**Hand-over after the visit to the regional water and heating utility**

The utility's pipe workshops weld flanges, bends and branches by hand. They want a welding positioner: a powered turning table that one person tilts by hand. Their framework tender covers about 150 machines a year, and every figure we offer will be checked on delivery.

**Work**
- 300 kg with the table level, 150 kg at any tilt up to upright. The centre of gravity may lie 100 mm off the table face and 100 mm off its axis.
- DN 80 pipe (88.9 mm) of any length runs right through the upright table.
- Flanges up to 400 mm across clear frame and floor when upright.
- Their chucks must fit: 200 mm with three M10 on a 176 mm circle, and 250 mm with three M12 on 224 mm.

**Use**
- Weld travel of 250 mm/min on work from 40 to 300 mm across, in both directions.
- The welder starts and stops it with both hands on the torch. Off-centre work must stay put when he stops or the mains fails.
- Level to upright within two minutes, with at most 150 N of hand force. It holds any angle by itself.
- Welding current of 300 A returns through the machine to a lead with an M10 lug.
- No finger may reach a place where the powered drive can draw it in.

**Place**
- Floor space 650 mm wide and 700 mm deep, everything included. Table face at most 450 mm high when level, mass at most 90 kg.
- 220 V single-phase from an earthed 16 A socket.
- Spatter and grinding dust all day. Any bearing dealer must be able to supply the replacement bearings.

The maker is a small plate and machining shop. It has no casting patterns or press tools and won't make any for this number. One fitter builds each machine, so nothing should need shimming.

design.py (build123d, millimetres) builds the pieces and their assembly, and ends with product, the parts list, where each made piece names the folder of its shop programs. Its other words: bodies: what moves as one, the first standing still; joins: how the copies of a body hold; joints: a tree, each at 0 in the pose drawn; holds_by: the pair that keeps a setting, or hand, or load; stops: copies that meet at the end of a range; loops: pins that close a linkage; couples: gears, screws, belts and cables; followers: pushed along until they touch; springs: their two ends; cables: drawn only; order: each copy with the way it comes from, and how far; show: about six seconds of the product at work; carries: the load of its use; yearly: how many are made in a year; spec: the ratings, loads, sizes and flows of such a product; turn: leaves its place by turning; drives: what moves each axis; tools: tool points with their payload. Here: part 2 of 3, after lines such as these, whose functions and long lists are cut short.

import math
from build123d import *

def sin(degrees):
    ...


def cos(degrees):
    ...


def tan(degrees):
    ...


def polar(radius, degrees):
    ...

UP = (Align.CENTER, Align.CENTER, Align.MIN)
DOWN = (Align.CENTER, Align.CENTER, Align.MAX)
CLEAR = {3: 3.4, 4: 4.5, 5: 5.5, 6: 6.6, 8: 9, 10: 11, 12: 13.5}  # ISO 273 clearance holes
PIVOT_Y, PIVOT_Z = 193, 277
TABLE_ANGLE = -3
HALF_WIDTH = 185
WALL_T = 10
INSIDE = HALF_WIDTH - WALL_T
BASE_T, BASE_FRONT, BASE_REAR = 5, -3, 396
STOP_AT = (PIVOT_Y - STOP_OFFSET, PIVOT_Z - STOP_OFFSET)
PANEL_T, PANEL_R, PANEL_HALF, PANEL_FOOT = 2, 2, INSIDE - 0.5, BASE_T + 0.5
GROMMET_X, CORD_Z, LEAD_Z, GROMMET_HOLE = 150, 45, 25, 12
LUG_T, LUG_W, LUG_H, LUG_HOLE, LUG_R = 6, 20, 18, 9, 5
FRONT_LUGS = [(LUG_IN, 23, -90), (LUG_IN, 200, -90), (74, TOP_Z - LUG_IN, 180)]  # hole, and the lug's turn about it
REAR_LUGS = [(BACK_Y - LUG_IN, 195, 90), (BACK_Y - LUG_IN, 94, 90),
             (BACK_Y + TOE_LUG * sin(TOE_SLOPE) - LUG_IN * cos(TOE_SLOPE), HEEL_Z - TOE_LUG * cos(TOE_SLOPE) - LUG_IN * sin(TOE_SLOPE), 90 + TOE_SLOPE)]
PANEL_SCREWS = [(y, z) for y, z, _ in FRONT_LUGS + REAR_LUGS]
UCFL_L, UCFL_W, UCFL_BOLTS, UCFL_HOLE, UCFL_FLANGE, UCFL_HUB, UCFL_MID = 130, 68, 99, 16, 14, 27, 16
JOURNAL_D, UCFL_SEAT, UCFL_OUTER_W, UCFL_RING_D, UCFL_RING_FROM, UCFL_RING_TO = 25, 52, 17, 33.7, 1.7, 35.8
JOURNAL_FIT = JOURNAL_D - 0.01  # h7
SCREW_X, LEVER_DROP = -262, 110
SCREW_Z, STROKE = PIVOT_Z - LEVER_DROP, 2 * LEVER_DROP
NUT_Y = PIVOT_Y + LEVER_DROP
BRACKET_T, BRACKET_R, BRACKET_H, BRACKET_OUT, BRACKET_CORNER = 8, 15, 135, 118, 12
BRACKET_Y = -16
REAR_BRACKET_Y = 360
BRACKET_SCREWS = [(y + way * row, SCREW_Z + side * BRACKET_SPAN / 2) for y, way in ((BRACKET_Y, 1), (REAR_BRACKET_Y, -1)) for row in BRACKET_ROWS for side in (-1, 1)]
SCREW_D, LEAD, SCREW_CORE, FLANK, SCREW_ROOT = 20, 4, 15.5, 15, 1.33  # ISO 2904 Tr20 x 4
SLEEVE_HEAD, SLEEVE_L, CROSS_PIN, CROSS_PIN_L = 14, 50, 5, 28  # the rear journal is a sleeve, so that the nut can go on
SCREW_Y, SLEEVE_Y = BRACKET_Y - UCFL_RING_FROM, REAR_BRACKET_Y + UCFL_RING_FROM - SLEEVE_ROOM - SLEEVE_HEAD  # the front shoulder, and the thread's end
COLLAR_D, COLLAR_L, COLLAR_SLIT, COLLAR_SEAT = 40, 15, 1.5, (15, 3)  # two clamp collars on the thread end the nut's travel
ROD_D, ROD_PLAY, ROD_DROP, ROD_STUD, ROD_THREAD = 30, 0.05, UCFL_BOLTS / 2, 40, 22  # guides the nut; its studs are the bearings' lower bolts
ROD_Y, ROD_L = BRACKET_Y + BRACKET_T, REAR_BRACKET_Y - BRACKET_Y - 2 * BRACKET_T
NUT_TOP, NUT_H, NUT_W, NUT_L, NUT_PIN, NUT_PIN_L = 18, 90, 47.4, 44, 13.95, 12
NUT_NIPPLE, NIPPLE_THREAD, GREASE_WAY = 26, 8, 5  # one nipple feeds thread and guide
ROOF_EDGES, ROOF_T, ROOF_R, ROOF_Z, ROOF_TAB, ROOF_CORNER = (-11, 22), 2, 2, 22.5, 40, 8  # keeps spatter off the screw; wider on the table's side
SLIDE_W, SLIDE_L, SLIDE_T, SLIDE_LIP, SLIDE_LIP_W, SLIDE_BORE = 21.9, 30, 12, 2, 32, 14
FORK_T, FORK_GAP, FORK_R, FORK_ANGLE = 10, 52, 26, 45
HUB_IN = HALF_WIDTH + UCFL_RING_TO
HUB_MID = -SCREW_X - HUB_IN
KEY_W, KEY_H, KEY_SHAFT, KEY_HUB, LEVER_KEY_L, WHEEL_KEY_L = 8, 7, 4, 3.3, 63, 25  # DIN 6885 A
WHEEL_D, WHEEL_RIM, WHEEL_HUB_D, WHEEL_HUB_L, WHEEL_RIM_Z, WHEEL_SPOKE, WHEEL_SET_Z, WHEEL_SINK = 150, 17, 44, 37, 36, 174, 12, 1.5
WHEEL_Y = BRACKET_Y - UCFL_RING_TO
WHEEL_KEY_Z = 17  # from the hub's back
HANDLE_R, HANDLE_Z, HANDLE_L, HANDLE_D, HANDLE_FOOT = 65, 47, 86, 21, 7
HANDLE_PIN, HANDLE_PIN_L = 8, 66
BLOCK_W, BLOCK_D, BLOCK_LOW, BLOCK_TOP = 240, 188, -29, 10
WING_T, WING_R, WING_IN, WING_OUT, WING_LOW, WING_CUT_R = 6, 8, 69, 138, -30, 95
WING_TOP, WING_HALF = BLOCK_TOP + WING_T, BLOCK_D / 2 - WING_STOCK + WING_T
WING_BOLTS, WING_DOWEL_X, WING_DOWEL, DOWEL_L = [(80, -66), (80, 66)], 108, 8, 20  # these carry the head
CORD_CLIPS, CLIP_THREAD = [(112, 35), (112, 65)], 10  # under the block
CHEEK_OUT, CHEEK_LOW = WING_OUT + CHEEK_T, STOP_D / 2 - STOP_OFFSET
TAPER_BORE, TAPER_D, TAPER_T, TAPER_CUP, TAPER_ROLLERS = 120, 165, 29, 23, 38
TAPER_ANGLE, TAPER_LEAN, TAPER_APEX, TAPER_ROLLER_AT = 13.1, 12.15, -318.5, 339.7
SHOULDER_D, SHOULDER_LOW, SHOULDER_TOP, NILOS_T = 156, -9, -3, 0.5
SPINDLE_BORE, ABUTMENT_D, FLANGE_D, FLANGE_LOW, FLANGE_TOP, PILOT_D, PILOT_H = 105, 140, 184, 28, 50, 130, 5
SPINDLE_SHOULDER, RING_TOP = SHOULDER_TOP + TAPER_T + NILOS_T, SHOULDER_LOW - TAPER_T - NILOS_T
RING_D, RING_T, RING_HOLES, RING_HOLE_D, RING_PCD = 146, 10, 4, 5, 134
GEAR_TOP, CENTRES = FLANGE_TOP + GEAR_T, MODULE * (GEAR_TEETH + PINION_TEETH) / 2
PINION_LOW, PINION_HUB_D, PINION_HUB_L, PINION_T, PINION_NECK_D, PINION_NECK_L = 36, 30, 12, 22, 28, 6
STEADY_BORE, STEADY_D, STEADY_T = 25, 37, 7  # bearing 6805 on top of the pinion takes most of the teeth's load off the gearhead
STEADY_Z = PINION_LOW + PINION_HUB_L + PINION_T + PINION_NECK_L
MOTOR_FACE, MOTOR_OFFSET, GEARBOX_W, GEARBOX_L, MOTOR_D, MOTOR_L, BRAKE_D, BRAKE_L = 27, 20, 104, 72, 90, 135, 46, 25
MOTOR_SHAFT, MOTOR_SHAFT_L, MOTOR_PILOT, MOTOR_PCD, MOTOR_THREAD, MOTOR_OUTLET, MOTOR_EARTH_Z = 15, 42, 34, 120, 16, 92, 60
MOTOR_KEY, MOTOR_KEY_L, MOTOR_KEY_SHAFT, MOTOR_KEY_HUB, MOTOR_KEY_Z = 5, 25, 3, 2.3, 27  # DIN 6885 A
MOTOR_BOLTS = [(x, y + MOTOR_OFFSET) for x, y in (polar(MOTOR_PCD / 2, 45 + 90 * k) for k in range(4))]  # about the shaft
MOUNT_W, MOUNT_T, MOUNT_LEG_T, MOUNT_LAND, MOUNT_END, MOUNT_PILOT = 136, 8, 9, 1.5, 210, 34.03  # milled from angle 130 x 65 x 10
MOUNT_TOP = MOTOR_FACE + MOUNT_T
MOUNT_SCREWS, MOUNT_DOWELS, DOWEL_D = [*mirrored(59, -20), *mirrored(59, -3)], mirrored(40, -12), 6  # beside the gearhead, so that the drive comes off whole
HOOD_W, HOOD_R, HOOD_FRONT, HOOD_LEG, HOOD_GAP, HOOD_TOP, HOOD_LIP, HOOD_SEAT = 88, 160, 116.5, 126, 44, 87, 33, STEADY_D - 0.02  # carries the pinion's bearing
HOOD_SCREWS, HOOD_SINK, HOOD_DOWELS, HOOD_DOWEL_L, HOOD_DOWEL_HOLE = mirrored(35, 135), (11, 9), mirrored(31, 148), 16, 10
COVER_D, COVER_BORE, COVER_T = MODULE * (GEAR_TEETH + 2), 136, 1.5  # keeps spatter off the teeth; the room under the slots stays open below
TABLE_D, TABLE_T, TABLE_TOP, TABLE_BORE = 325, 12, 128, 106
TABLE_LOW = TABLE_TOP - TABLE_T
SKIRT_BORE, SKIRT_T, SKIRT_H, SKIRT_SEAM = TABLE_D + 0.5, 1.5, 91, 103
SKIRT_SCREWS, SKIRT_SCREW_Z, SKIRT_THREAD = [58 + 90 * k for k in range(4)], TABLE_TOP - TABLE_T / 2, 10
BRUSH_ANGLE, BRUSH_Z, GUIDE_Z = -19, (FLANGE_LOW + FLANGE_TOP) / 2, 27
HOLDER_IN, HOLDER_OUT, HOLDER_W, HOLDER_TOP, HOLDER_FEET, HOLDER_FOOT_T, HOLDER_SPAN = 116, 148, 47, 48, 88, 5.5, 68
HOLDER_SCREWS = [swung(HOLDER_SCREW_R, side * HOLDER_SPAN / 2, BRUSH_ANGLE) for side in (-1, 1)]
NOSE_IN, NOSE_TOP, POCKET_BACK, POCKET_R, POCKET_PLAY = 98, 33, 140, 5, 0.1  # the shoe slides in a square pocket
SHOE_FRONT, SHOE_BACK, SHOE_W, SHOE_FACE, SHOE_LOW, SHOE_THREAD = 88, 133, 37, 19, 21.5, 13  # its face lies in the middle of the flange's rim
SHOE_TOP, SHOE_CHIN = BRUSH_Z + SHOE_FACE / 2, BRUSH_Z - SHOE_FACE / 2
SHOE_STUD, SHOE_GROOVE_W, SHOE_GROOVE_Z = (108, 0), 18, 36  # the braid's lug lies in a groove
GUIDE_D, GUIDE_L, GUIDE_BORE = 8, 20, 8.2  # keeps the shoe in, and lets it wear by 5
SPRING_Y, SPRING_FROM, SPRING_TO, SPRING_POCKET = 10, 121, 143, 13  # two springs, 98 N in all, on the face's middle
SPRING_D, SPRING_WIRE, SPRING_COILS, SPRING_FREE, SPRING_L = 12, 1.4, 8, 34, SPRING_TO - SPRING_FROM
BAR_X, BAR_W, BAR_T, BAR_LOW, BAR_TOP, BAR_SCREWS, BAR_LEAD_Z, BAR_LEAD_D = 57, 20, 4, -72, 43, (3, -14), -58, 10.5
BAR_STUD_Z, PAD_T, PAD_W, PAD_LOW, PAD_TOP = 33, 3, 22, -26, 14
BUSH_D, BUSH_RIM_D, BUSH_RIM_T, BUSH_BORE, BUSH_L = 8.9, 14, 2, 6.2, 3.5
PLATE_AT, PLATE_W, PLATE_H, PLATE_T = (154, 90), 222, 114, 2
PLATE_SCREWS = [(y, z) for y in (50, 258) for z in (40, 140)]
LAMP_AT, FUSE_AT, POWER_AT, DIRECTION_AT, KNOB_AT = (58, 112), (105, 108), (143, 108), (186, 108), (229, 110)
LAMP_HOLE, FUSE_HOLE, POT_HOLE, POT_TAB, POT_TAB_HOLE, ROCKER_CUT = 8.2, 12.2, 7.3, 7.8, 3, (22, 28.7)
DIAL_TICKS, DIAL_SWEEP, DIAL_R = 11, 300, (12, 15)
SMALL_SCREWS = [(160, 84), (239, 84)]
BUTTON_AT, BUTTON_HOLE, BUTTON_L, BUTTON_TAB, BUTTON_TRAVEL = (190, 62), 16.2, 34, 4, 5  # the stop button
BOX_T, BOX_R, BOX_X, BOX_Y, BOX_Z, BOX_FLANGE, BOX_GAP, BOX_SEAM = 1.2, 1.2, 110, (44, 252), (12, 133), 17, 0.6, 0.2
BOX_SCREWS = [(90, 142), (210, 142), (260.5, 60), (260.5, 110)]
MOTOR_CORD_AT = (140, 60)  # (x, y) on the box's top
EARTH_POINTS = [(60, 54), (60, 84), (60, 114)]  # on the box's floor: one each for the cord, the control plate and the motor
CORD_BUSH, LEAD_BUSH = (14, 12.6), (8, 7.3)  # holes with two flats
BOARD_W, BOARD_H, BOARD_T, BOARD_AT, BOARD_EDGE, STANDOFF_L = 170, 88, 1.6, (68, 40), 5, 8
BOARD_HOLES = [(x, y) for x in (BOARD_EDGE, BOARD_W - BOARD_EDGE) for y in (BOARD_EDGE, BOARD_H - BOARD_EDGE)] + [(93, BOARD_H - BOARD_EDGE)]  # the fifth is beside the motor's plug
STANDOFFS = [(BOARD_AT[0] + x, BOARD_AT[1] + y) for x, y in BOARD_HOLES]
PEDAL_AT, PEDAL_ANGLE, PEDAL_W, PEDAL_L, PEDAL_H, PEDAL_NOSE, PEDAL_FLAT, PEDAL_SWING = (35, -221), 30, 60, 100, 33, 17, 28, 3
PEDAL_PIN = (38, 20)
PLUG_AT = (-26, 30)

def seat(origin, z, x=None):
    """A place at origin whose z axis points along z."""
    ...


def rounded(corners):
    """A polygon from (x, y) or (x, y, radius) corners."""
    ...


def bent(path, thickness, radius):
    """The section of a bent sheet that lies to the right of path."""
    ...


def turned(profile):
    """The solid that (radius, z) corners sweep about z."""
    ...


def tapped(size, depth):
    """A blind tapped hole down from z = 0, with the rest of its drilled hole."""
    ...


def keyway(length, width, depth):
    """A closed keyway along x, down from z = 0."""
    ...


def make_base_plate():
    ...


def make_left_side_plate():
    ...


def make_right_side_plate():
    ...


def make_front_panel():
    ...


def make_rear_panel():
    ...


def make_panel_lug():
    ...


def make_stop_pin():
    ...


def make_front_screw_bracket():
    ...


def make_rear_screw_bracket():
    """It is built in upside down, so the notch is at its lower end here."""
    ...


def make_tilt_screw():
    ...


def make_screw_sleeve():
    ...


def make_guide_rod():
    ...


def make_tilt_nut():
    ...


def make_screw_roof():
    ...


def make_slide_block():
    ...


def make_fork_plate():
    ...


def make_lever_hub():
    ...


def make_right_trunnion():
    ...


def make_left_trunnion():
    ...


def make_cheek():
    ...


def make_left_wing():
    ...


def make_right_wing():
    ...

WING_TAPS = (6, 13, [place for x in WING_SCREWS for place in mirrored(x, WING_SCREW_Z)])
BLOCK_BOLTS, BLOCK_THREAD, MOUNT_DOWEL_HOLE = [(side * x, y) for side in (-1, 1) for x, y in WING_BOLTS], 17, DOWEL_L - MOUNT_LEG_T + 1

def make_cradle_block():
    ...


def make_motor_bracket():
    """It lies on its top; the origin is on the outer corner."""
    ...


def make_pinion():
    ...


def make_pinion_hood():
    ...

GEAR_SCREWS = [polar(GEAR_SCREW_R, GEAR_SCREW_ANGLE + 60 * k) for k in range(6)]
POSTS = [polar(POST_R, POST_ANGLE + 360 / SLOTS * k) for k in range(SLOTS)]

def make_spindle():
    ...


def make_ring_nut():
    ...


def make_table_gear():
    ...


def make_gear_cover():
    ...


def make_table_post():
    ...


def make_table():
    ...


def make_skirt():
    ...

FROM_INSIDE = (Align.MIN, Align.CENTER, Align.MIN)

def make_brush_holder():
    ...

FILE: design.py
def shoe_outline():
    with BuildSketch(mode=Mode.PRIVATE) as outline:
        with Locations((SHOE_FRONT, 0)):
            Rectangle(SHOE_BACK - SHOE_FRONT, SHOE_W, align=(Align.MIN, Align.CENTER))
        Circle(FLANGE_D / 2, mode=Mode.SUBTRACT)
    return outline.sketch


def make_brush_shoe():
    with BuildPart() as shoe:  # runs in conductive grease
        extrude(Pos(0, 0, SHOE_LOW) * shoe_outline(), amount=SHOE_TOP - SHOE_LOW)
        Box(2 * NOSE_IN, SHOE_W, SHOE_CHIN, align=UP, mode=Mode.SUBTRACT)
        with Locations((*SHOE_STUD, SHOE_GROOVE_Z)):
            Box(SHOE_GROOVE_W, SHOE_W, SHOE_TOP, align=UP, mode=Mode.SUBTRACT)
            Hole(4)
        with Locations(seat((SHOE_BACK, 0, GUIDE_Z), (1, 0, 0))):
            add(tapped(6, SHOE_THREAD), mode=Mode.SUBTRACT)
        with Locations(*[seat((SPRING_FROM, side * SPRING_Y, BRUSH_Z), (1, 0, 0)) for side in (-1, 1)]):
            Cylinder(SPRING_POCKET / 2, SPRING_L, align=UP, mode=Mode.SUBTRACT)
    return shoe.part


def make_brush_spring():
    with BuildPart() as spring:
        Cylinder(SPRING_D / 2, SPRING_L, align=UP)
        Hole(SPRING_D / 2 - SPRING_WIRE)
    return spring.part


def make_return_bar():
    with BuildPart() as bar:
        with BuildSketch():
            with Locations((0, (BAR_LOW + BAR_TOP) / 2)):
                RectangleRounded(BAR_W, BAR_TOP - BAR_LOW, 3)
            with Locations(*[(0, z) for z in (*BAR_SCREWS, BAR_STUD_Z)]):
                Circle(CLEAR[8] / 2, mode=Mode.SUBTRACT)
            with Locations((0, BAR_LEAD_Z)):  # the welder's return lead, M10
                Circle(BAR_LEAD_D / 2, mode=Mode.SUBTRACT)
        extrude(amount=BAR_T)
    return bar.part


def make_bar_insulator():
    with BuildPart() as pad:
        with BuildSketch():
            with Locations((0, (PAD_LOW + PAD_TOP) / 2)):
                RectangleRounded(PAD_W, PAD_TOP - PAD_LOW, 2)
            with Locations(*[(0, z) for z in BAR_SCREWS]):
                Circle(CLEAR[6] / 2, mode=Mode.SUBTRACT)
        extrude(amount=PAD_T)
    return pad.part


def make_bar_bush():
    with BuildPart() as bush:
        Cylinder(BUSH_RIM_D / 2, BUSH_RIM_T, align=UP)
        Cylinder(BUSH_D / 2, BUSH_L, align=DOWN)
        Hole(BUSH_BORE / 2)
    return bush.part


# Controls

DIAL_ANGLES = [90 + DIAL_SWEEP / 2 - DIAL_SWEEP * k / (DIAL_TICKS - 1) for k in range(DIAL_TICKS)]


def plate_outline():
    holes = {CLEAR[5]: PLATE_SCREWS, CLEAR[4]: SMALL_SCREWS, LAMP_HOLE: [LAMP_AT], FUSE_HOLE: [FUSE_AT], POT_HOLE: [KNOB_AT], POT_TAB_HOLE: [(KNOB_AT[0] + POT_TAB, KNOB_AT[1])], BUTTON_HOLE: [BUTTON_AT]}
    with BuildSketch(mode=Mode.PRIVATE) as outline:
        with Locations(PLATE_AT):
            RectangleRounded(PLATE_W, PLATE_H, 3)
        for size, places in holes.items():
            with Locations(*places):
                Circle(size / 2, mode=Mode.SUBTRACT)
        with Locations(POWER_AT, DIRECTION_AT):
            Rectangle(*ROCKER_CUT, mode=Mode.SUBTRACT)
    return outline.sketch


def make_control_plate():
    with BuildPart() as plate:
        extrude(plate_outline(), amount=PLATE_T)
        with BuildSketch(Plane.XY.offset(PLATE_T)):  # the speed dial
            with Locations(*[Pos(*KNOB_AT) * Rot(0, 0, angle) * Pos(sum(DIAL_R) / 2, 0) for angle in DIAL_ANGLES]):
                Rectangle(DIAL_R[1] - DIAL_R[0], 0.2)
        extrude(amount=-0.3, mode=Mode.SUBTRACT)
    return plate.part


def bush_hole(size, flats):
    with BuildSketch(mode=Mode.PRIVATE) as hole:
        Circle(size / 2)
        Rectangle(size, flats, mode=Mode.INTERSECT)
    return hole.sketch


BOX_CORNER = BOX_T + BOX_R + BOX_GAP  # each bend stops so far short of the box's corners
STANDOFF_HOLE, CLINCH_HOLE = 4.2, 5.4


def box_path(start, end):
    return [(INSIDE, start), (BOX_X, start), (BOX_X, end), (INSIDE - BOX_T, end), (INSIDE - BOX_T, end + BOX_FLANGE)]


def make_control_box():
    (front, rear), (low, high), lap = BOX_Y, BOX_Z, BOX_T + BOX_SEAM
    with BuildPart() as box:
        with BuildSketch(Plane.XY.offset(low + BOX_CORNER)):
            add(bent(box_path(front, rear), BOX_T, BOX_R))
        extrude(amount=high - low - 2 * BOX_CORNER)
        with BuildSketch(Plane.XZ.offset(-front - BOX_CORNER)):
            add(bent(box_path(low, high), BOX_T, BOX_R))
        extrude(amount=-(rear - front - 2 * BOX_CORNER))
        with BuildSketch(Plane.YZ.offset(BOX_X + BOX_CORNER)):  # the walls meet, and the four corners are welded shut
            with Locations(((front + rear) / 2, (low + high) / 2)):
                with GridLocations(0, high - low - BOX_T, 1, 2):
                    Rectangle(rear - front, BOX_T)
                with GridLocations(rear - front - BOX_T, 0, 2, 1):
                    Rectangle(BOX_T, high - low - 2 * lap)
        extrude(amount=INSIDE - BOX_X - 2 * BOX_CORNER)
        with BuildSketch(Plane.YZ.offset(BOX_X)):
            for size, places in ((STANDOFF_HOLE, STANDOFFS), (CLINCH_HOLE, EARTH_POINTS), (CLEAR[4], BOX_SCREWS)):
                with Locations(*places):
                    Circle(size / 2)
        extrude(amount=INSIDE, mode=Mode.SUBTRACT)
        for at, way, hole in (((GROMMET_X, front, CORD_Z), (0, -1, 0), CORD_BUSH), ((GROMMET_X, front, LEAD_Z), (0, -1, 0), LEAD_BUSH), ((*MOTOR_CORD_AT, high), (0, 0, 1), CORD_BUSH)):
            extrude(seat(at, way, (1, 0, 0)) * bush_hole(*hole), amount=2 * BOX_T, both=True, mode=Mode.SUBTRACT)
    return box.part


def make_speed_board():
    with BuildPart() as board:
        Box(BOARD_W, BOARD_H, BOARD_T, align=Align.MIN)
        with Locations(*BOARD_HOLES):
            Hole(1.6)
    return board.part


# Bought fasteners


def hexagon(flats, z, height):
    return Solid.extrude(Face(Wire.make_polygon([(*polar(flats / 2 / cos(30), 60 * k), z) for k in range(6)])), (0, 0, height))


def shank(size, length):
    return [(0, -length), (0.4 * size, -length), (size / 2, 0.1 * size - length)]


def make_cap_screw(size, length):
    head, key = {5: (8.5, 4), 6: (10, 5), 8: (13, 6), 10: (16, 8), 12: (18, 10)}[size]
    with BuildPart() as screw:
        add(turned([*shank(size, length), (size / 2, 0), (head / 2, 0), (head / 2, 0.9 * size), (head / 2 - 0.1 * size, size), (0, size)]))
        add(hexagon(key, size, -0.55 * size), mode=Mode.SUBTRACT)
    return screw.part


def make_sunk_screw(size, length):
    with BuildPart() as screw:
        add(turned([*shank(size, length), (size / 2, -0.62 * size), (1.12 * size, 0), (0, 0)]))
        add(hexagon({6: 4, 8: 5}[size], 0, -0.44 * size), mode=Mode.SUBTRACT)
    return screw.part


def make_pan_screw(size, length):
    head, high = {3: (5.6, 2.4), 4: (8, 3.1), 5: (9.5, 3.7)}[size]
    with BuildPart() as screw:
        add(turned([*shank(size, length), (size / 2, 0), (head / 2, 0), (head / 2, high, 0.55 * high), (0, high)]))
        with Locations((0, 0, high)), PolarLocations(0, 2, angular_range=180):
            Box(0.5 * head, 0.18 * size, 0.6 * high, align=DOWN, mode=Mode.SUBTRACT)
    return screw.part


def make_set_screw(size, length):
    with BuildPart() as screw:
        add(turned([*shank(size, length), (size / 2, 0), (0, 0)]))
        add(hexagon(size / 2, 0, -0.39 * length), mode=Mode.SUBTRACT)
    return screw.part


FLATS = {4: 7, 6: 10, 8: 13, 12: 18}
WASHER_T, LOCK_T = {5: 1, 6: 1.6, 12: 2.5}, 0.5


def hex_head(size, height):
    r, edge = FLATS[size] / 2, 0.06 * FLATS[size]
    return hexagon(2 * r, 0, height) & turned([(0, 0), (r - 0.1, 0), (1.2 * r, edge), (1.2 * r, height - edge), (r - 0.1, height), (0, height)])


def make_hex_bolt(size, length):
    with BuildPart() as bolt:
        add(hex_head(size, {6: 4, 8: 5.3, 12: 7.5}[size]))
        add(turned([*shank(size, length), (size / 2, 0), (0, 0)]))
    return bolt.part


def make_nut(size, thin=False):
    with BuildPart() as nut:
        add(hex_head(size, size / 2 if thin else {4: 3.2, 8: 6.8, 12: 10.8}[size]))
        Hole(size / 2)
    return nut.part


def make_washer(size):
    with BuildPart() as washer:
        Cylinder(size, WASHER_T[size], align=UP)
        Hole({5: 5.3, 6: 6.4, 12: 13}[size] / 2)
    return washer.part


def make_lock_washer():
    with BuildPart() as washer:  # DIN 6798 A, pressed flat
        Cylinder(4, LOCK_T, align=UP)
        Hole(2.15)
        with PolarLocations(4, 11):
            Box(2, 0.4, LOCK_T, align=UP, mode=Mode.SUBTRACT)
    return washer.part


def make_key(width, height, length):
    with BuildPart() as key:
        with BuildSketch():
            SlotOverall(length, width)
        extrude(amount=height)
    return key.part


def make_standoff():
    with BuildPart() as standoff:  # self-clinching
        Cylinder(STANDOFF_HOLE / 2, STANDOFF_L, align=UP)
        Hole(1.5)
    return standoff.part


def make_clinch_nut():
    with BuildPart() as nut:
        Cylinder(3.95, 2, align=UP)
        Cylinder(CLINCH_HOLE / 2, 0.9, align=DOWN)
        Hole(2)
    return nut.part


def make_dowel(size, length):
    with BuildPart() as dowel:
        Cylinder(size / 2, length, align=UP)
        chamfer(dowel.edges().filter_by(GeomType.CIRCLE), 0.1 * size)
    return dowel.part


def make_cross_pin():
    with BuildPart() as pin:  # ISO 8752
        Cylinder(CROSS_PIN / 2, CROSS_PIN_L, align=DOWN)
        chamfer(pin.edges().filter_by(GeomType.CIRCLE), 1, 0.5)
        Hole(CROSS_PIN / 2 - 1)
        Box(0.6, CROSS_PIN, CROSS_PIN_L, align=(Align.CENTER, Align.MAX, Align.MAX), mode=Mode.SUBTRACT)
    return pin.part


COLLAR_SCREW = seat((*COLLAR_SEAT, COLLAR_L / 2), (0, 1, 0))


def make_stop_collar():
    with BuildPart() as collar:
        Cylinder(COLLAR_D / 2, COLLAR_L, align=UP)
        chamfer(collar.edges().filter_by(GeomType.CIRCLE), 0.5)
        Hole(SCREW_D / 2)
        Box(COLLAR_D, COLLAR_SLIT, COLLAR_L, align=FROM_INSIDE, mode=Mode.SUBTRACT)
        with Locations(COLLAR_SCREW):
            Cylinder(4.5, COLLAR_D, align=UP, mode=Mode.SUBTRACT)
            Hole(CLEAR[5] / 2, COLLAR_SEAT[1])
            Hole(2.5)
    return collar.part


def make_guide_screw():
    r = GUIDE_D / 2
    with BuildPart() as screw:  # ISO 7379
        add(turned([*shank(6, 11), (3, -2.6), (2.3, -2.6), (2.3, 0), (r, 0), (r, GUIDE_L), (6.5, GUIDE_L), (6.5, GUIDE_L + 5), (6, GUIDE_L + 5.5), (0, GUIDE_L + 5.5)]))
        add(hexagon(4, GUIDE_L + 5.5, -3.3), mode=Mode.SUBTRACT)
    return screw.part


# Bought bearings and drive parts

GRUB_L = 4.5
GRUBS = [seat((*polar(JOURNAL_FIT / 2 + GRUB_L, turn), UCFL_RING_TO - 5), (*polar(1, turn), 0)) for turn in (-60, 180)]
NIPPLE = Pos(0, 0, (UCFL_FLANGE + UCFL_HUB) / 2) * Rot(0, 0, -47) * Pos(0.45 * UCFL_W, 0, 0) * Rot(0, 90, 0)


def make_bearing_housing():
    r, ear = UCFL_W / 2, (UCFL_L - UCFL_BOLTS) / 2
    lean = math.degrees(math.acos((r - ear) / (UCFL_BOLTS / 2)))
    (x0, y0), (x1, y1) = polar(r, lean), polar(ear, lean)
    with BuildPart() as housing:
        with BuildSketch():
            with BuildLine():
                ThreePointArc((-x0, y0), (0, r), (x0, y0))
                for side in (-1, 1):
                    Line((side * x0, y0), (side * (UCFL_BOLTS / 2 + x1), y1))
                    ThreePointArc((side * (UCFL_BOLTS / 2 + x1), y1), (side * UCFL_L / 2, 0), (side * (UCFL_BOLTS / 2 + x1), -y1))
                    Line((side * x0, -y0), (side * (UCFL_BOLTS / 2 + x1), -y1))
                ThreePointArc((-x0, -y0), (0, -r), (x0, -y0))
            make_face()
        extrude(amount=UCFL_FLANGE)
        fillet(housing.edges().group_by(Axis.Z)[-1], 1.5)
        add(turned([(0, UCFL_FLANGE), (r - 1.6, UCFL_FLANGE), (r - 3, UCFL_HUB, 2.5), (0, UCFL_HUB)]))
        with Locations((0, 0, UCFL_MID)):
            Sphere(UCFL_SEAT / 2 + 0.05, mode=Mode.SUBTRACT)
        Cylinder(0.43 * UCFL_W, 0.7 * UCFL_FLANGE, mode=Mode.SUBTRACT)
        with GridLocations(UCFL_BOLTS, 0, 2, 1):
            Hole(UCFL_HOLE / 2)
        with Locations(NIPPLE):
            Cylinder(4.2, 10, align=UP, mode=Mode.SUBTRACT)
    return housing.part


def make_grease_nipple():
    with BuildPart() as nipple:
        add(hexagon(7, 0, 4))
        add(turned([(0, 4), (2.2, 4), (2.2, 6), (3.2, 7.5, 1.5), (2, 10), (0, 10)]))
    return nipple.part


def make_nut_nipple():
    with BuildPart() as nipple:  # DIN 71412 A, M6
        add(hexagon(7, 0, 3), rotation=(0, 0, 30))
        add(turned([*shank(6, 5.5), (3, 3), (2.45, 4.4), (2.45, 5.8), (3.25, 6.8), (3.25, 7.9), (1.6, 10.5), (0, 10.5)]))
        with Locations((0, 0, 10.5)):
            Cylinder(1, 1, mode=Mode.SUBTRACT)
        with Locations((0, 0, 9.6)):  # the ball that closes it
            Sphere(0.9)
        with Locations((0, 0, 3)):
            Cylinder(1.25, 8.5, align=DOWN, mode=Mode.SUBTRACT)
    return nipple.part


def make_steady_ring(bore, outside):
    with BuildPart() as ring:
        Cylinder(outside / 2, STEADY_T, align=UP)
        Hole(bore / 2)
        chamfer(ring.edges().filter_by(GeomType.CIRCLE), 0.3)
    return ring.part


def make_bearing_outer_ring():
    with BuildPart() as ring:
        with Locations((0, 0, UCFL_MID)):
            Sphere(UCFL_SEAT / 2)
            Cylinder(UCFL_SEAT, UCFL_OUTER_W, mode=Mode.INTERSECT)
            Hole(UCFL_RING_D / 2 + 0.05)
            with Locations((0, 0, -UCFL_OUTER_W / 2), (0, 0, UCFL_OUTER_W / 2)):  # the seals lie a little deep
                Cylinder(22, 2.4, mode=Mode.SUBTRACT)
    return ring.part


def make_bearing_inner_ring():
    with BuildPart() as ring:
        with Locations((0, 0, UCFL_RING_FROM)):
            Cylinder(UCFL_RING_D / 2, UCFL_RING_TO - UCFL_RING_FROM, align=UP)
        chamfer(ring.edges().filter_by(GeomType.CIRCLE), 0.6)
        Hole(JOURNAL_D / 2)
        chamfer(ring.edges().filter_by(GeomType.CIRCLE).group_by(SortBy.RADIUS)[0], 0.6)
        with Locations(*GRUBS):
            Cylinder(3, 2 * GRUB_L + 2, mode=Mode.SUBTRACT)
    return ring.part


def make_taper_cup():
    raceway = lambda z: (z - TAPER_APEX) * tan(TAPER_ANGLE) + 0.04
    with BuildPart() as cup:
        add(turned([(raceway(0), 0), (TAPER_D / 2, 0, 1.5), (TAPER_D / 2, TAPER_CUP), (raceway(TAPER_CUP), TAPER_CUP)]))
    return cup.part


def make_taper_cone():
    half, low, high, length, bore = TAPER_ANGLE - TAPER_LEAN, 3.8, 23.5, 19, TAPER_BORE / 2
    raceway = lambda z: (z - TAPER_APEX) * tan(TAPER_LEAN - half) + 0.3
    with BuildPart() as cone:
        add(turned([(bore, 0), (raceway(low) + 1.2, 0), (raceway(low) + 1.2, 1.8), (raceway(low), 1.8), (raceway(high), high + 1), (raceway(high) + 3.5, high + 1),
                    (raceway(high) + 3.5, TAPER_T), (bore, TAPER_T, 1.5)]))
        with Locations(*[Rot(0, 0, 360 * k / TAPER_ROLLERS) * Pos(0, 0, TAPER_APEX) * Rot(0, TAPER_LEAN, 0) * Pos(0, 0, TAPER_ROLLER_AT) for k in range(TAPER_ROLLERS)]):
            Cone((TAPER_ROLLER_AT - length / 2) * tan(half), (TAPER_ROLLER_AT + length / 2) * tan(half), length)
    return cone.part


def make_nilos_ring():
    with BuildPart() as ring:  # its lip runs on the cup's face
        add(turned([(TAPER_BORE / 2 + 0.05, 0), (78, 0), (80.5, TAPER_CUP - TAPER_T + 0.05), (81, TAPER_CUP - TAPER_T + 0.05), (78.3, NILOS_T), (TAPER_BORE / 2 + 0.05, NILOS_T)]))
    return ring.part


HANDLE_AT = (*polar(HANDLE_R, WHEEL_SPOKE), HANDLE_Z)


def make_handwheel():
    rim, bore = (WHEEL_D - WHEEL_RIM) / 2, JOURNAL_D / 2
    sections = [seat((r, 0, z), (1, 0, 0), (0, 1, 0)) * Ellipse(wide / 2, thick / 2).face() for r, z, wide, thick in ((15, 24, 30, 16), (28, 26, 22, 13), (48, 31, 18, 11), (rim - 3, WHEEL_RIM_Z - 0.5, 26, 11))]
    spoke = Solid.make_loft([s.outer_wire() for s in sections])
    with BuildPart() as wheel:  # DIN 950
        with BuildSketch(Plane.XZ):
            with Locations((rim, WHEEL_RIM_Z)):
                RectangleRounded(WHEEL_RIM, WHEEL_RIM, WHEEL_RIM / 2 - 0.5)
        revolve(axis=Axis.Z)
        with Locations(HANDLE_AT):
            Cylinder(9, HANDLE_Z - WHEEL_RIM_Z + 2, align=DOWN)
        add(turned([(0, 0), (WHEEL_HUB_D / 2, 0, 1), (WHEEL_HUB_D / 2, WHEEL_HUB_L, 1.5), (0, WHEEL_HUB_L)]))
        for k in range(3):
            add(spoke, rotation=(0, 0, WHEEL_SPOKE + 120 * k))
        with Locations(HANDLE_AT):
            Hole(4, 13)
        with Locations((0, 0, WHEEL_HUB_L)):
            CounterSinkHole(bore, bore + WHEEL_SINK, counter_sink_angle=90)
        Box(bore + KEY_HUB, KEY_W, WHEEL_HUB_L - 4, align=(Align.MIN, Align.CENTER, Align.MIN), mode=Mode.SUBTRACT)
        with Locations(seat((0, 0, WHEEL_SET_Z), (1, 0, 0))):
            Cylinder(3, WHEEL_HUB_D / 2 + 1, align=UP, mode=Mode.SUBTRACT)
    return wheel.part


def make_handle_spindle():
    with BuildPart() as spindle:
        add(turned([*shank(8, 10), (4, 0), (8, 0), (8, HANDLE_FOOT), (HANDLE_PIN / 2, HANDLE_FOOT), (HANDLE_PIN / 2, HANDLE_PIN_L), (0, HANDLE_PIN_L)]))
        with Locations((0, 0, HANDLE_FOOT / 2)), GridLocations(16, 0, 2, 1):  # flats for a spanner
            Box(2, 16, HANDLE_FOOT - 2, mode=Mode.SUBTRACT)
    return spindle.part


def make_handle():
    bore, foot = HANDLE_PIN / 2 + 0.04, HANDLE_FOOT + 0.1
    with BuildPart() as handle:  # DIN 98: it turns on its spindle
        with BuildSketch(Plane.XZ):
            with BuildLine():
                Polyline((0, HANDLE_L), (0, HANDLE_PIN_L + 0.1), (bore, HANDLE_PIN_L + 0.1), (bore, foot), (8, foot))
                Spline((8, foot), (6, 24), (HANDLE_D / 2 - 1.5, 46), (HANDLE_D / 2, 60), (7.5, 79), (0, HANDLE_L), tangents=((-0.3, 1), (-1, 0)))
            make_face()
        revolve(axis=Axis.Z)
    return handle.part


def make_gear_motor():
    low = -GEARBOX_L - MOTOR_L
    with BuildPart() as motor:
        with BuildSketch():
            with Locations((0, MOTOR_OFFSET)):
                RectangleRounded(GEARBOX_W, GEARBOX_W, 6)
        extrude(amount=-GEARBOX_L)
        Cylinder(MOTOR_PILOT / 2, 7, align=UP)
        with Locations((0, MOTOR_OFFSET, 0)):
            add(turned([(0, low), (MOTOR_D / 2, low, 8), (MOTOR_D / 2, low + 34), (MOTOR_D / 2 - 1.5, low + 34), (MOTOR_D / 2 - 1.5, -GEARBOX_L - 10), (MOTOR_D / 2, -GEARBOX_L - 10),
                        (MOTOR_D / 2, -GEARBOX_L), (0, -GEARBOX_L)]))
        with Locations(seat((0, MOTOR_OFFSET, low + 20), (1, 0, 0))):  # brush caps
            Cylinder(9, MOTOR_D + 8)
        with Locations(seat((0, MOTOR_OFFSET, -MOTOR_OUTLET), (1, 0, 0))):  # cable outlet
            Cylinder(7, MOTOR_D / 2 + 6, align=UP)
        with Locations(*MOTOR_BOLTS):
            Hole(4, MOTOR_THREAD)
        with Locations(seat((GEARBOX_W / 2, MOTOR_OFFSET, -MOTOR_EARTH_Z), (1, 0, 0))):
            Hole(2, 10)
        Cylinder(MOTOR_SHAFT / 2 + 0.03, 60, mode=Mode.SUBTRACT)
    return motor.part


def make_motor_brake():
    r = BRAKE_D / 2
    with BuildPart() as brake:  # springs shut it; its coil opens it
        add(turned([(0, 0), (r, 0), (r, -3), (r - 4, -3), (r - 4, -7), (r, -7), (r, -BRAKE_L, 1.5), (0, -BRAKE_L)]))
    return brake.part


def make_motor_shaft():
    r = MOTOR_SHAFT / 2 - 0.005
    with BuildPart() as shaft:
        add(turned([(0, -29.95), (r, -29.95), (r, MOTOR_SHAFT_L - 0.5), (r - 0.5, MOTOR_SHAFT_L), (0, MOTOR_SHAFT_L)]))
        with Locations(seat((MOTOR_SHAFT / 2, 0, MOTOR_KEY_Z), (1, 0, 0), (0, 0, 1))):
            add(keyway(MOTOR_KEY_L, MOTOR_KEY, MOTOR_KEY_SHAFT), mode=Mode.SUBTRACT)
    return shaft.part


# Bought electrical parts

ROCKER_PIVOT, ROCKER_TILT, ROCKER_TAB = 1.1, 8, 26


def make_rocker_housing(rows):
    wide, long = ROCKER_CUT
    with BuildPart() as housing:
        Box(31, 25, 2.2, align=UP)
        fillet(housing.edges().filter_by(Axis.Z), 1)
        chamfer(housing.faces().sort_by(Axis.Z)[-1].edges(), 0.5)
        Box(long - 0.3, wide - 0.3, 17, align=DOWN)
        with BuildSketch(Plane.XZ):  # snap wedges
            add(rounded([(long / 2 - 0.5, -PLATE_T), (long / 2 + 0.5, -PLATE_T), (long / 2 + 0.5, -3), (long / 2 - 0.5, -11)]))
            mirror(about=Plane.YZ)
        extrude(amount=5, both=True)
        with Locations((0, 0, -5.6)):
            Box(long - 2.5, wide - 1.7, 10, align=UP, mode=Mode.SUBTRACT)
        with Locations(seat((0, 0, ROCKER_PIVOT), (0, 1, 0))):
            Cylinder(0.65, wide - 0.8, mode=Mode.SUBTRACT)
        with Locations(*[(x, y, -17) for x in rows for y in (-5.5, 5.5)]):
            Box(0.8, 6.3, ROCKER_TAB - 17, align=DOWN)
    return housing.part


def make_rocker():
    r = 12.9
    with BuildPart() as rocker:
        with BuildSketch(Plane.XZ):
            Circle(r)
            add(rounded([(0, 1.9), (r, 4.2), (r, -2), (-r, -2), (-r, 4.2)]), mode=Mode.INTERSECT)
        extrude(amount=ROCKER_CUT[0] / 2 - 1, both=True)
        with Locations(seat((0, 0, 0), (0, 1, 0))):
            Cylinder(0.6, ROCKER_CUT[0] - 0.9)
    return rocker.part


def make_panel_nut(size, flats):
    with BuildPart() as nut:
        add(hexagon(flats, 0, 2.5))
        Hole(size / 2)
    return nut.part


def make_lamp():
    with BuildPart() as lamp:
        add(turned([(0, -18), (4, -18), (4, 0), (5.5, 0), (5.5, 2), (4.8, 2.5), (4.8, 9), (4, 10), (3, 10), (3, 7), (0, 7)]))
        with Locations((0, 0, -18)), GridLocations(4, 0, 2, 1):
            Box(0.5, 2.8, 6, align=DOWN)
    return lamp.part


def make_lamp_lens():
    with BuildPart() as lens:
        add(turned([(0, 7), (3, 7), (3, 12, 2), (0, 12)]))
    return lens.part


def make_fuse_holder():
    with BuildPart() as holder:
        add(turned([(0, -26), (5, -26), (5, -10), (6, -10), (6, 0), (8.5, 0), (8.5, 3), (7.5, 3.5), (7.5, 13, 1), (0, 13)]))
        with Locations((0, 0, 5)), PolarLocations(7.7, 12):  # the cap's grip
            Cylinder(0.8, 9, align=UP, mode=Mode.SUBTRACT)
        with Locations((0, 0, 13)):
            Box(9, 1.2, 1.2, align=DOWN, mode=Mode.SUBTRACT)
        with Locations((0, 0, -26)), GridLocations(6, 0, 2, 1):
            Box(0.5, 4, 6, align=DOWN)
    return holder.part


def make_stop_button():
    with BuildPart() as button:
        add(turned([(0, -28), (8, -28), (8, 0), (23, 0), (23, 2), (4.05, 2), (4.05, -6), (6, -6), (6, -16), (0, -16)]))
        with Locations((0, 0, -28)), GridLocations(2 * BUTTON_TAB, 0, 2, 1):
            Box(0.5, 2.8, BUTTON_L - 28, align=DOWN)
    return button.part


def make_stop_button_head():
    with BuildPart() as head:  # the collar on its stem keeps it in
        add(turned([(0, -9), (5.5, -9), (5.5, -6.1), (4, -6.1), (4, 8), (20, 8), (20, 20, 6), (0, 20)]))
    return head.part


POT_LUG_PITCH, POT_LUG_Y, POT_LUG_Z, KNOB_Z = 5, -17.5, -3.5, 3.5


def make_potentiometer():
    with BuildPart() as body:
        add(turned([(0, -8.5), (8.25, -8.5, 0.8), (8.25, 0), (3.5, 0), (3.5, 7), (3.05, 7), (3.05, -1.5), (0, -1.5)]))
        with Locations((0, -8, -2.6)):
            Box(14, 9, 1.4)
        with Locations((0, POT_LUG_Y + 5, POT_LUG_Z)), GridLocations(POT_LUG_PITCH, 0, 3, 1):
            Box(2.2, 10, 0.5)
        with Locations((POT_TAB, 0, 0.5)):
            Box(0.8, 2.4, 2)
    return body.part


def make_potentiometer_shaft():
    with BuildPart() as shaft:
        add(turned([(0, -1.45), (3, -1.45), (3, 17.5), (2.5, 18), (0, 18)]))
    return shaft.part


def make_speed_knob():
    with BuildPart() as knob:
        add(turned([(6.5, 0), (8.5, 0), (8.5, 17.4), (7.9, 18), (0, 18), (0, 15), (3, 15), (3, 4), (6.5, 4)]))
        with Locations((0, 0, 1.5)), PolarLocations(8.6, 24):
            Cylinder(0.4, 14, align=UP, mode=Mode.SUBTRACT)
        with Locations((0, 5.5, 18)):  # the pointer
            Box(0.8, 6, 0.6, mode=Mode.SUBTRACT)
    return knob.part


def make_grommet():
    r = GROMMET_HOLE / 2
    with BuildPart() as grommet:
        add(turned([(4, -PANEL_T - 2), (r, -PANEL_T - 2), (r + 1, -PANEL_T - 0.5), (r + 1, -PANEL_T), (r, -PANEL_T), (r, 0), (r + 2, 0), (r + 2, 2, 0.8), (4, 2, 0.4)]))
    return grommet.part


def make_strain_relief(size, flats, cord):
    r, tail = size / 2, 0.75 * size
    with BuildPart() as bush:
        add(turned([(cord / 2, -tail), (r - 0.9, -tail), (r + 0.5, -BOX_T - 0.1), (r - 0.1, -BOX_T - 0.1), (r - 0.1, 0), (cord / 2, 0)]))
        Box(2 * size, flats - 0.2, 2 * size, mode=Mode.INTERSECT)
        add(turned([(cord / 2, 0), (r + 1.5, 0), (r + 1.5, r, 0.8), (cord / 2, r)]))
    return bush.part


BRAID_LUG, EARTH_LUG = (8.4, 16, 2.4, 31, 10.6), (4.3, 8, 0.8, 15, 3.4)  # hole, palm, its thickness, reach, barrel


def make_cable_lug(hole, palm, thick, reach, barrel):
    with BuildPart() as lug:
        with BuildSketch():
            Circle(palm / 2)
            Rectangle(0.6 * reach, 0.8 * barrel, align=(Align.MIN, Align.CENTER))
            Circle(hole / 2, mode=Mode.SUBTRACT)
        extrude(amount=thick)
        with Locations(seat((reach, 0, barrel / 2 + 0.05), (1, 0, 0))):
            Cylinder(barrel / 2, reach / 2, align=DOWN)
            Cylinder(barrel / 2 - thick / 2, reach / 3, align=DOWN, mode=Mode.SUBTRACT)
    return lug.part


CLIP_WALL, CLIP_ARM, MOTOR_CORD, LOOM = 1.2, 7.5, 8, 5


def clip_eye(size):
    return -size / 2 - CLIP_ARM, size / 2 + CLIP_WALL


def make_clip(size):
    with BuildPart() as clip:
        with BuildSketch(Plane.XZ):
            with Locations(clip_eye(size)):
                Circle(size / 2 + CLIP_WALL)
            add(rounded([(clip_eye(size)[0], 0), (5, 0), (5, 2 * CLIP_WALL), (clip_eye(size)[0], 2 * CLIP_WALL)]))
            with Locations(clip_eye(size)):
                Circle(size / 2, mode=Mode.SUBTRACT)
        extrude(amount=5, both=True)
        Hole(CLEAR[4] / 2)
    return clip.part

def make_pedal_base():
    with BuildPart() as base:
        with BuildSketch():
            RectangleRounded(PEDAL_W, PEDAL_L, 4)
        extrude(amount=3)
        with BuildSketch(Plane.YZ):  # the switch's housing
            add(rounded([(-42, 3), (46, 3), (46, 25), (20, 25), (-42, 8)]))
        extrude(amount=PEDAL_W / 2 - 2.3, both=True)
        with Locations(seat((0, *PEDAL_PIN), (1, 0, 0))):
            Cylinder(2, PEDAL_W)
        with Locations(seat((0, 46, 9), (0, 1, 0))):
            Cylinder(4, 10, align=UP)
    return base.part


def make_pedal_treadle():
    end, crest, top = PEDAL_L / 2, PEDAL_L / 2 - PEDAL_FLAT, PEDAL_H - 1
    rise = math.degrees(math.atan2(top - PEDAL_NOSE, crest + end))
    with BuildPart() as treadle:
        with BuildSketch(Plane.YZ):
            add(rounded([(-end, 7.6), (end, 3.6), (end, top), (crest, top), (-end, PEDAL_NOSE)]))
        extrude(amount=PEDAL_W / 2, both=True)
        fillet(treadle.edges().filter_by(lambda e: e.bounding_box().max.Z > 10 and not (e.bounding_box().size.X > 1 and abs(e.center().Y - crest) < 1)), 2.5)
        with BuildSketch(Plane.YZ):
            add(rounded([(2 - end, 0), (end - 2, 0), (end - 2, top - 2.5), (crest, top - 2.5), (2 - end, PEDAL_NOSE - 2.2)]))
        extrude(amount=PEDAL_W / 2 - 2, both=True, mode=Mode.SUBTRACT)
        with Locations((0, end - PEDAL_FLAT / 2, top)), GridLocations(0, 5, 1, 5):
            Box(PEDAL_W - 8, 2.4, 2)
        with Locations(Pos(0, -end, PEDAL_NOSE) * Rot(rise, 0, 0) * Pos(0, 35, 0)), GridLocations(5, 0, 11, 1):
            Box(2, 54, 2)
        with Locations(seat((0, *PEDAL_PIN), (1, 0, 0))):
            Hole(2.1)
        with Locations((0, end, 0)):
            Box(10, 6, 15, align=UP, mode=Mode.SUBTRACT)
        with Locations((0, -end, 11)):
            Box(5, 6, 4, mode=Mode.SUBTRACT)
    return treadle.part


PLUG_D, PLUG_L = 39.5, 62


def make_mains_plug():
    with BuildPart() as plug:  # CEE 7/7
        add(turned([(0, 0), (18.4, 0), (18.4, 17.5), (PLUG_D / 2, 17.5), (PLUG_D / 2, 24), (9, 38), (5.5, PLUG_L), (0, PLUG_L)]))
        with GridLocations(0, 38, 1, 2):
            Box(9, 7, 17, align=UP, mode=Mode.SUBTRACT)
    return plug.part


def make_plug_pin():
    with BuildPart() as pin:
        add(turned([(0, -19), (2.4, -19, 1.7), (2.4, 0), (0, 0)]))
    return pin.part


# Where things stand

X, Y, Z = Vector(1, 0, 0), Vector(0, 1, 0), Vector(0, 0, 1)
HEAD = Pos(0, PIVOT_Y, PIVOT_Z)
TURN = HEAD * Rot(0, 0, TABLE_ANGLE)
BRUSH = HEAD * Rot(0, 0, BRUSH_ANGLE)
MOTOR = HEAD * Pos(0, CENTRES, MOTOR_FACE)
BRAKE = MOTOR * Pos(0, MOTOR_OFFSET, -GEARBOX_L - MOTOR_L)
STEADY = HEAD * Pos(0, CENTRES, STEADY_Z)
BLOCK_CLIPS = [HEAD * seat((*place, BLOCK_LOW), -Z, X) for place in CORD_CLIPS]
BAR = HEAD * seat((BAR_X, -BLOCK_D / 2, 0), -Y, X)
FLIP = Rot(180, 0, 0)
SIDES = (-1, 1)
TRUNNION_UNITS = [seat((side * HALF_WIDTH, PIVOT_Y, PIVOT_Z), X * side, Y * -side) for side in SIDES]
SCREW_UNITS = [seat((SCREW_X, BRACKET_Y, SCREW_Z), -Y, Z), seat((SCREW_X, REAR_BRACKET_Y, SCREW_Z), Y, Z)]
UNITS = TRUNNION_UNITS + SCREW_UNITS
UNIT_BOLTS = [Pos(side * UCFL_BOLTS / 2, 0, 0) for side in SIDES]
TAPERS = [HEAD * Pos(0, 0, SHOULDER_TOP), HEAD * Pos(0, 0, SHOULDER_LOW) * FLIP]
HUB = seat((-HUB_IN, PIVOT_Y, PIVOT_Z), -X, Z)
FORK_WAY = Vector(0, sin(FORK_ANGLE), -cos(FORK_ANGLE))
NUT_AT = Vector(SCREW_X, NUT_Y, SCREW_Z)
NUT = seat(NUT_AT, Y, Z)
SLEEVE = seat((SCREW_X, SLEEVE_Y, SCREW_Z), Y, Z)
COLLARS = [seat((SCREW_X, y, SCREW_Z), Y, Z) for y in (NUT_Y - STROKE - NUT_L / 2 - COLLAR_L, NUT_Y + NUT_L / 2)]
WHEEL = seat((SCREW_X, WHEEL_Y, SCREW_Z), -Y, Z)
KEY_FLOOR = JOURNAL_FIT / 2 - KEY_SHAFT
PEDAL = Pos(*PEDAL_AT) * Rot(0, 0, PEDAL_ANGLE)
PLUG = seat((*PLUG_AT, BASE_T + PLUG_D / 2), X, Y)
BOARD = seat((BOX_X + STANDOFF_L, *BOARD_AT), X, Y)
SHOE_LUG = BRUSH * Pos(*SHOE_STUD, SHOE_GROOVE_Z) * Rot(0, 0, -90)
BAR_STACK = PAD_T + BAR_T + BUSH_RIM_T
BAR_LUG = BAR * Pos(0, BAR_STUD_Z, PAD_T + BAR_T)


def on_plate(place, out=0.0):
    """A place on the control plate's face, with x pointing up."""
    return seat((HALF_WIDTH + PLATE_T + out, *place), X, Z)


POT = on_plate(KNOB_AT, -PLATE_T) * Rot(0, 0, -90)
BOX_EARTHS = [seat((BOX_X + BOX_T + LOCK_T, *place), X, -Z) for place in EARTH_POINTS]
PLATE_EARTH = seat((HALF_WIDTH - LOCK_T, *SMALL_SCREWS[0]), -X, -Y)
MOTOR_EARTH = MOTOR * seat((GEARBOX_W / 2 + LOCK_T, MOTOR_OFFSET, -MOTOR_EARTH_Z), X, -Z)
EARTHS = [*BOX_EARTHS, PLATE_EARTH, MOTOR_EARTH]
CLIP = seat((HALF_WIDTH, *SMALL_SCREWS[1]), -X, Y)

if __name__ == "__main__":
    lug, stop, cheek, fork, slide, post = make_panel_lug(), make_stop_pin(), make_cheek(), make_fork_plate(), make_slide_block(), make_table_post()
    housing, nipple, outer_ring, inner_ring, grub = make_bearing_housing(), make_grease_nipple(), make_bearing_outer_ring(), make_bearing_inner_ring(), make_set_screw(6, GRUB_L)
    cup, cone, nilos, bush, standoff, grommet, pin = make_taper_cup(), make_taper_cone(), make_nilos_ring(), make_bar_bush(), make_standoff(), make_grommet(), make_plug_pin()
    cap_5x12, cap_6x20, cap_6x50, cap_8x16, cap_8x20, cap_8x40 = (make_cap_screw(*size) for size in ((5, 12), (6, 20), (6, 50), (8, 16), (8, 20), (8, 40)))
    cap_10x25, cap_12x35, sunk_6x16, sunk_8x70 = make_cap_screw(10, 25), make_cap_screw(12, 35), make_sunk_screw(6, 16), make_sunk_screw(8, 70)
    pan_3x6, pan_4x8, pan_4x10, pan_5x10 = (make_pan_screw(*size) for size in ((3, 6), (4, 8), (4, 10), (5, 10)))
    hex_12x40, nut_4, nut_12, thin_nut_12, washer_5, washer_6, washer_12 = make_hex_bolt(12, 40), make_nut(4), make_nut(12), make_nut(12, thin=True), make_washer(5), make_washer(6), make_washer(12)
    wing_dowel, mount_dowel, hood_dowel = make_dowel(WING_DOWEL, DOWEL_L), make_dowel(DOWEL_D, DOWEL_L), make_dowel(DOWEL_D, HOOD_DOWEL_L)
    collar, lever_key, spring, clinch_nut, cord_clip = make_stop_collar(), make_key(KEY_W, KEY_H, LEVER_KEY_L), make_brush_spring(), make_clinch_nut(), make_clip(MOTOR_CORD)
    braid_lug, earth_lug, lock_washer, cord_bush, rocker = make_cable_lug(*BRAID_LUG), make_cable_lug(*EARTH_LUG), make_lock_washer(), make_strain_relief(*CORD_BUSH, 8), make_rocker()
    assembly = Compound(children=[
        Location() * make_base_plate(),  # Base plate-1
        seat((-HALF_WIDTH, 0, 0), X, Y) * make_left_side_plate(),  # Left side plate-1
        seat((INSIDE, 0, 0), X, Y) * make_right_side_plate(),  # Right side plate-1
        Location() * make_front_panel(),  # Front panel-1
        Location() * make_rear_panel(),  # Rear panel-1
        *[seat((x, y, z), X, Y) * Rot(0, 0, turn) * lug for y, z, turn in FRONT_LUGS + REAR_LUGS for x in (-INSIDE, INSIDE - LUG_T)],  # Panel lug
        *[seat((side * HALF_WIDTH, *place), X * side) * sunk_6x16 for place in PANEL_SCREWS for side in SIDES],  # Panel screw
        *[seat((side * INSIDE, *STOP_AT), X * side) * stop for side in SIDES],  # Stop pin
        *[seat((side * HALF_WIDTH, *STOP_AT), X * side) * cap_10x25 for side in SIDES],  # Stop screw
        *[unit * housing for unit in UNITS],  # Flange bearing housing
        *[unit * outer_ring for unit in UNITS],  # Flange bearing outer ring
        *[unit * inner_ring for unit in UNITS],  # Flange bearing inner ring
        *[unit * place * grub for unit in UNITS for place in GRUBS],  # Grub screw
        *[unit * NIPPLE * nipple for unit in UNITS],  # Grease nipple
        *[unit * bolt * Pos(0, 0, UCFL_FLANGE) * washer_12 for unit in UNITS for bolt in UNIT_BOLTS],  # Bearing washer
        *[unit * bolt * Pos(0, 0, UCFL_FLANGE + WASHER_T[12]) * cap_12x35 for unit in TRUNNION_UNITS for bolt in UNIT_BOLTS],  # Bearing screw
        *[unit * bolt * Pos(0, 0, -WALL_T) * FLIP * thin_nut_12 for unit in TRUNNION_UNITS for bolt in UNIT_BOLTS],  # Bearing lock nut
        *[unit * UNIT_BOLTS[1] * Pos(0, 0, -BRACKET_T - ROOF_T) * FLIP * hex_12x40 for unit in SCREW_UNITS],  # Bearing bolt
        *[unit * bolt * Pos(0, 0, UCFL_FLANGE + WASHER_T[12]) * nut_12 for unit in SCREW_UNITS for bolt in UNIT_BOLTS],  # Bearing nut
        Pos(-HALF_WIDTH, BRACKET_Y, SCREW_Z) * make_front_screw_bracket(),  # Front screw bracket-1
        Pos(-HALF_WIDTH, REAR_BRACKET_Y, SCREW_Z) * FLIP * make_rear_screw_bracket(),  # Rear screw bracket-1
        *[seat((-HALF_WIDTH - BRACKET_T, *place), -X) * cap_8x16 for place in BRACKET_SCREWS],  # Bracket screw
        seat((SCREW_X, SCREW_Y, SCREW_Z), Y, Z) * make_tilt_screw(),  # Tilt screw-1
        SLEEVE * make_screw_sleeve(),  # Screw sleeve-1
        SLEEVE * seat((CROSS_PIN_L / 2, 0, SLEEVE_HEAD / 2), X, Z) * make_cross_pin(),  # Sleeve pin-1
        *[place * collar for place in COLLARS],  # Stop collar
        *[place * COLLAR_SCREW * cap_5x12 for place in COLLARS],  # Collar screw
        seat((SCREW_X, ROD_Y, SCREW_Z - ROD_DROP), Y) * make_guide_rod(),  # Guide rod-1
        Pos(SCREW_X, ROD_Y, SCREW_Z + ROOF_Z) * make_screw_roof(),  # Screw roof-1
        WHEEL * seat((KEY_FLOOR, 0, WHEEL_KEY_Z), X, Z) * make_key(KEY_W, KEY_H, WHEEL_KEY_L),  # Handwheel key-1
        WHEEL * make_handwheel(),  # Handwheel-1
        WHEEL * Pos(*HANDLE_AT) * make_handle_spindle(),  # Handle spindle-1
        WHEEL * Pos(*HANDLE_AT) * make_handle(),  # Handle-1
        NUT * make_tilt_nut(),  # Tilt nut-1
        NUT * seat((-NUT_NIPPLE, 0, -NUT_L / 2), -Z, Y) * make_nut_nipple(),  # Nut nipple-1
        *[seat(NUT_AT + X * side * (FORK_GAP / 2 - SLIDE_LIP - 0.15), X * side, FORK_WAY) * slide for side in SIDES],  # Slide block
        HUB * make_lever_hub(),  # Lever hub-1
        *[seat((SCREW_X + side * FORK_GAP / 2, PIVOT_Y, PIVOT_Z), X * side, FORK_WAY) * fork for side in SIDES],  # Fork plate
        *[HUB * seat((side * KEY_FLOOR, 0, HUB_MID), X * side, Z) * lever_key for side in SIDES],  # Lever key
        HUB * seat((KEY_FLOOR + KEY_H + 12, 0, HUB_MID), X) * make_set_screw(8, 12),  # Key set screw-1
        HUB * seat((0, -JOURNAL_FIT / 2 - 10, HUB_MID), -Y) * make_set_screw(8, 10),  # Hub set screw-1
        WHEEL * seat((KEY_FLOOR + KEY_H + 6, 0, WHEEL_SET_Z), X) * make_set_screw(6, 6),  # Handwheel set screw-1
        HEAD * Rot(0, 0, 180) * make_left_wing(),  # Left wing-1
        HEAD * make_right_wing(),  # Right wing-1
        *[HEAD * seat((side * WING_OUT, 0, 0), X * side, Y * side) * cheek for side in SIDES],  # Cheek
        HEAD * seat((-CHEEK_OUT, 0, 0), -X, Z) * make_left_trunnion(),  # Left trunnion-1
        HEAD * seat((CHEEK_OUT, 0, 0), X, Z) * make_right_trunnion(),  # Right trunnion-1
        HEAD * make_cradle_block(),  # Cradle block-1
        *[HEAD * Pos(side * WING_DOWEL_X, 0, WING_TOP - DOWEL_L) * wing_dowel for side in SIDES],  # Wing dowel
        *[HEAD * Pos(*place, WING_TOP) * cap_8x20 for place in BLOCK_BOLTS],  # Wing bolt
        *[HEAD * seat((x, side * WING_HALF, z), Y * side) * sunk_6x16 for side in SIDES for x, z in WING_TAPS[2]],  # Wing screw
        *[place * cup for place in TAPERS],  # Spindle bearing cup
        *[place * cone for place in TAPERS],  # Spindle bearing cone
        *[place * Pos(0, 0, TAPER_T) * nilos for place in TAPERS],  # Nilos ring
        TURN * make_spindle(),  # Spindle-1
        TURN * Pos(0, 0, RING_TOP) * FLIP * make_ring_nut(),  # Ring nut-1
        TURN * seat((TAPER_BORE / 2 + 10, 0, RING_TOP - RING_T / 2), X) * make_set_screw(5, 10),  # Ring set screw-1
        TURN * Pos(0, 0, FLANGE_TOP) * make_table_gear(),  # Table gear-1
        *[TURN * Pos(*place, GEAR_TOP + COVER_T) * cap_8x40 for place in GEAR_SCREWS],  # Gear screw
        TURN * Pos(0, 0, GEAR_TOP) * make_gear_cover(),  # Gear cover-1
        *[TURN * Pos(*place, GEAR_TOP) * post for place in POSTS],  # Table post
        TURN * Pos(0, 0, TABLE_LOW) * make_table(),  # Table-1
        *[TURN * Pos(*place, TABLE_TOP - 0.03) * sunk_8x70 for place in POSTS],  # Table screw
        TURN * Pos(0, 0, TABLE_TOP) * make_skirt(),  # Skirt-1
        *[TURN * Rot(0, 0, angle) * seat((SKIRT_BORE / 2 + SKIRT_T, 0, SKIRT_SCREW_Z), X) * pan_5x10 for angle in SKIRT_SCREWS],  # Skirt screw
        HEAD * seat((0, BLOCK_D / 2, MOUNT_TOP), -Z, -X) * make_motor_bracket(),  # Motor bracket-1
        *[HEAD * seat((x, BLOCK_D / 2 + MOUNT_LEG_T, z), -Y) * mount_dowel for x, z in MOUNT_DOWELS],  # Motor bracket dowel
        *[HEAD * seat((x, BLOCK_D / 2 + MOUNT_LEG_T, z), Y) * cap_8x20 for x, z in MOUNT_SCREWS],  # Motor bracket screw
        MOTOR * make_gear_motor(),  # Gear motor-1
        MOTOR * make_motor_shaft(),  # Gear motor shaft-1
        BRAKE * make_motor_brake(),  # Motor brake-1
        *[MOTOR * Pos(*place, MOUNT_T) * cap_8x20 for place in MOTOR_BOLTS],  # Motor screw
        MOTOR * seat((MOTOR_SHAFT / 2 - MOTOR_KEY_SHAFT, 0, MOTOR_KEY_Z), X, Z) * make_key(MOTOR_KEY, MOTOR_KEY, MOTOR_KEY_L),  # Pinion key-1
        HEAD * Pos(0, CENTRES, PINION_LOW) * make_pinion(),  # Pinion-1
        HEAD * seat((0, CENTRES + MOTOR_SHAFT / 2 + 6, PINION_LOW + PINION_HUB_L / 2), Y) * make_set_screw(6, 6),  # Pinion set screw-1
        HEAD * make_pinion_hood(),  # Pinion hood-1
        STEADY * make_steady_ring(STEADY_BORE, 28.8),  # Pinion bearing inner ring-1
        STEADY * make_steady_ring(29.3, STEADY_D),  # Pinion bearing outer ring-1
        *[HEAD * Pos(*place, MOTOR_FACE + 0.5) * hood_dowel for place in HOOD_DOWELS],  # Hood dowel
        *[HEAD * Pos(*place, HOOD_TOP - HOOD_SINK[1]) * cap_6x50 for place in HOOD_SCREWS],  # Hood screw
        *[place * cord_clip for place in BLOCK_CLIPS],  # Cord clip
        *[place * Pos(0, 0, 2 * CLIP_WALL) * pan_4x10 for place in BLOCK_CLIPS],  # Clip screw
        BRUSH * make_brush_holder(),  # Brush holder-1
        *[HEAD * Pos(*place, WING_TOP + HOLDER_FOOT_T) * washer_5 for place in HOLDER_SCREWS],  # Holder washer
        *[HEAD * Pos(*place, WING_TOP + HOLDER_FOOT_T + WASHER_T[5]) * cap_5x12 for place in HOLDER_SCREWS],  # Holder screw
        BRUSH * make_brush_shoe(),  # Brush shoe-1
        *[BRUSH * seat((SPRING_FROM, side * SPRING_Y, BRUSH_Z), X) * spring for side in SIDES],  # Brush spring
        BRUSH * seat((SHOE_BACK, 0, GUIDE_Z), X) * make_guide_screw(),  # Brush guide screw-1
        *[place * braid_lug for place in (SHOE_LUG, BAR_LUG)],  # Braid lug
        SHOE_LUG * Pos(0, 0, BRAID_LUG[2]) * cap_8x16,  # Shoe screw-1
        BAR_LUG * Pos(0, 0, BRAID_LUG[2]) * make_hex_bolt(8, 16),  # Braid bolt-1
        BAR * Pos(0, BAR_STUD_Z, PAD_T) * FLIP * make_nut(8),  # Braid nut-1
        BAR * make_bar_insulator(),  # Bar insulator-1
        BAR * Pos(0, 0, PAD_T) * make_return_bar(),  # Return bar-1
        *[BAR * Pos(0, z, PAD_T + BAR_T) * bush for z in BAR_SCREWS],  # Bar bush
        *[BAR * Pos(0, z, BAR_STACK) * washer_6 for z in BAR_SCREWS],  # Bar washer
        BAR * Pos(0, BAR_SCREWS[0], BAR_STACK + WASHER_T[6]) * cap_6x20,  # Bar screw-1
        BAR * Pos(0, BAR_SCREWS[1], BAR_STACK + WASHER_T[6]) * make_hex_bolt(6, 20),  # Bar bolt-1
        seat((HALF_WIDTH, 0, 0), X, Y) * make_control_plate(),  # Control plate-1
        *[on_plate(place) * pan_5x10 for place in PLATE_SCREWS],  # Plate screw
        on_plate(LAMP_AT) * make_lamp(),  # Lamp-1
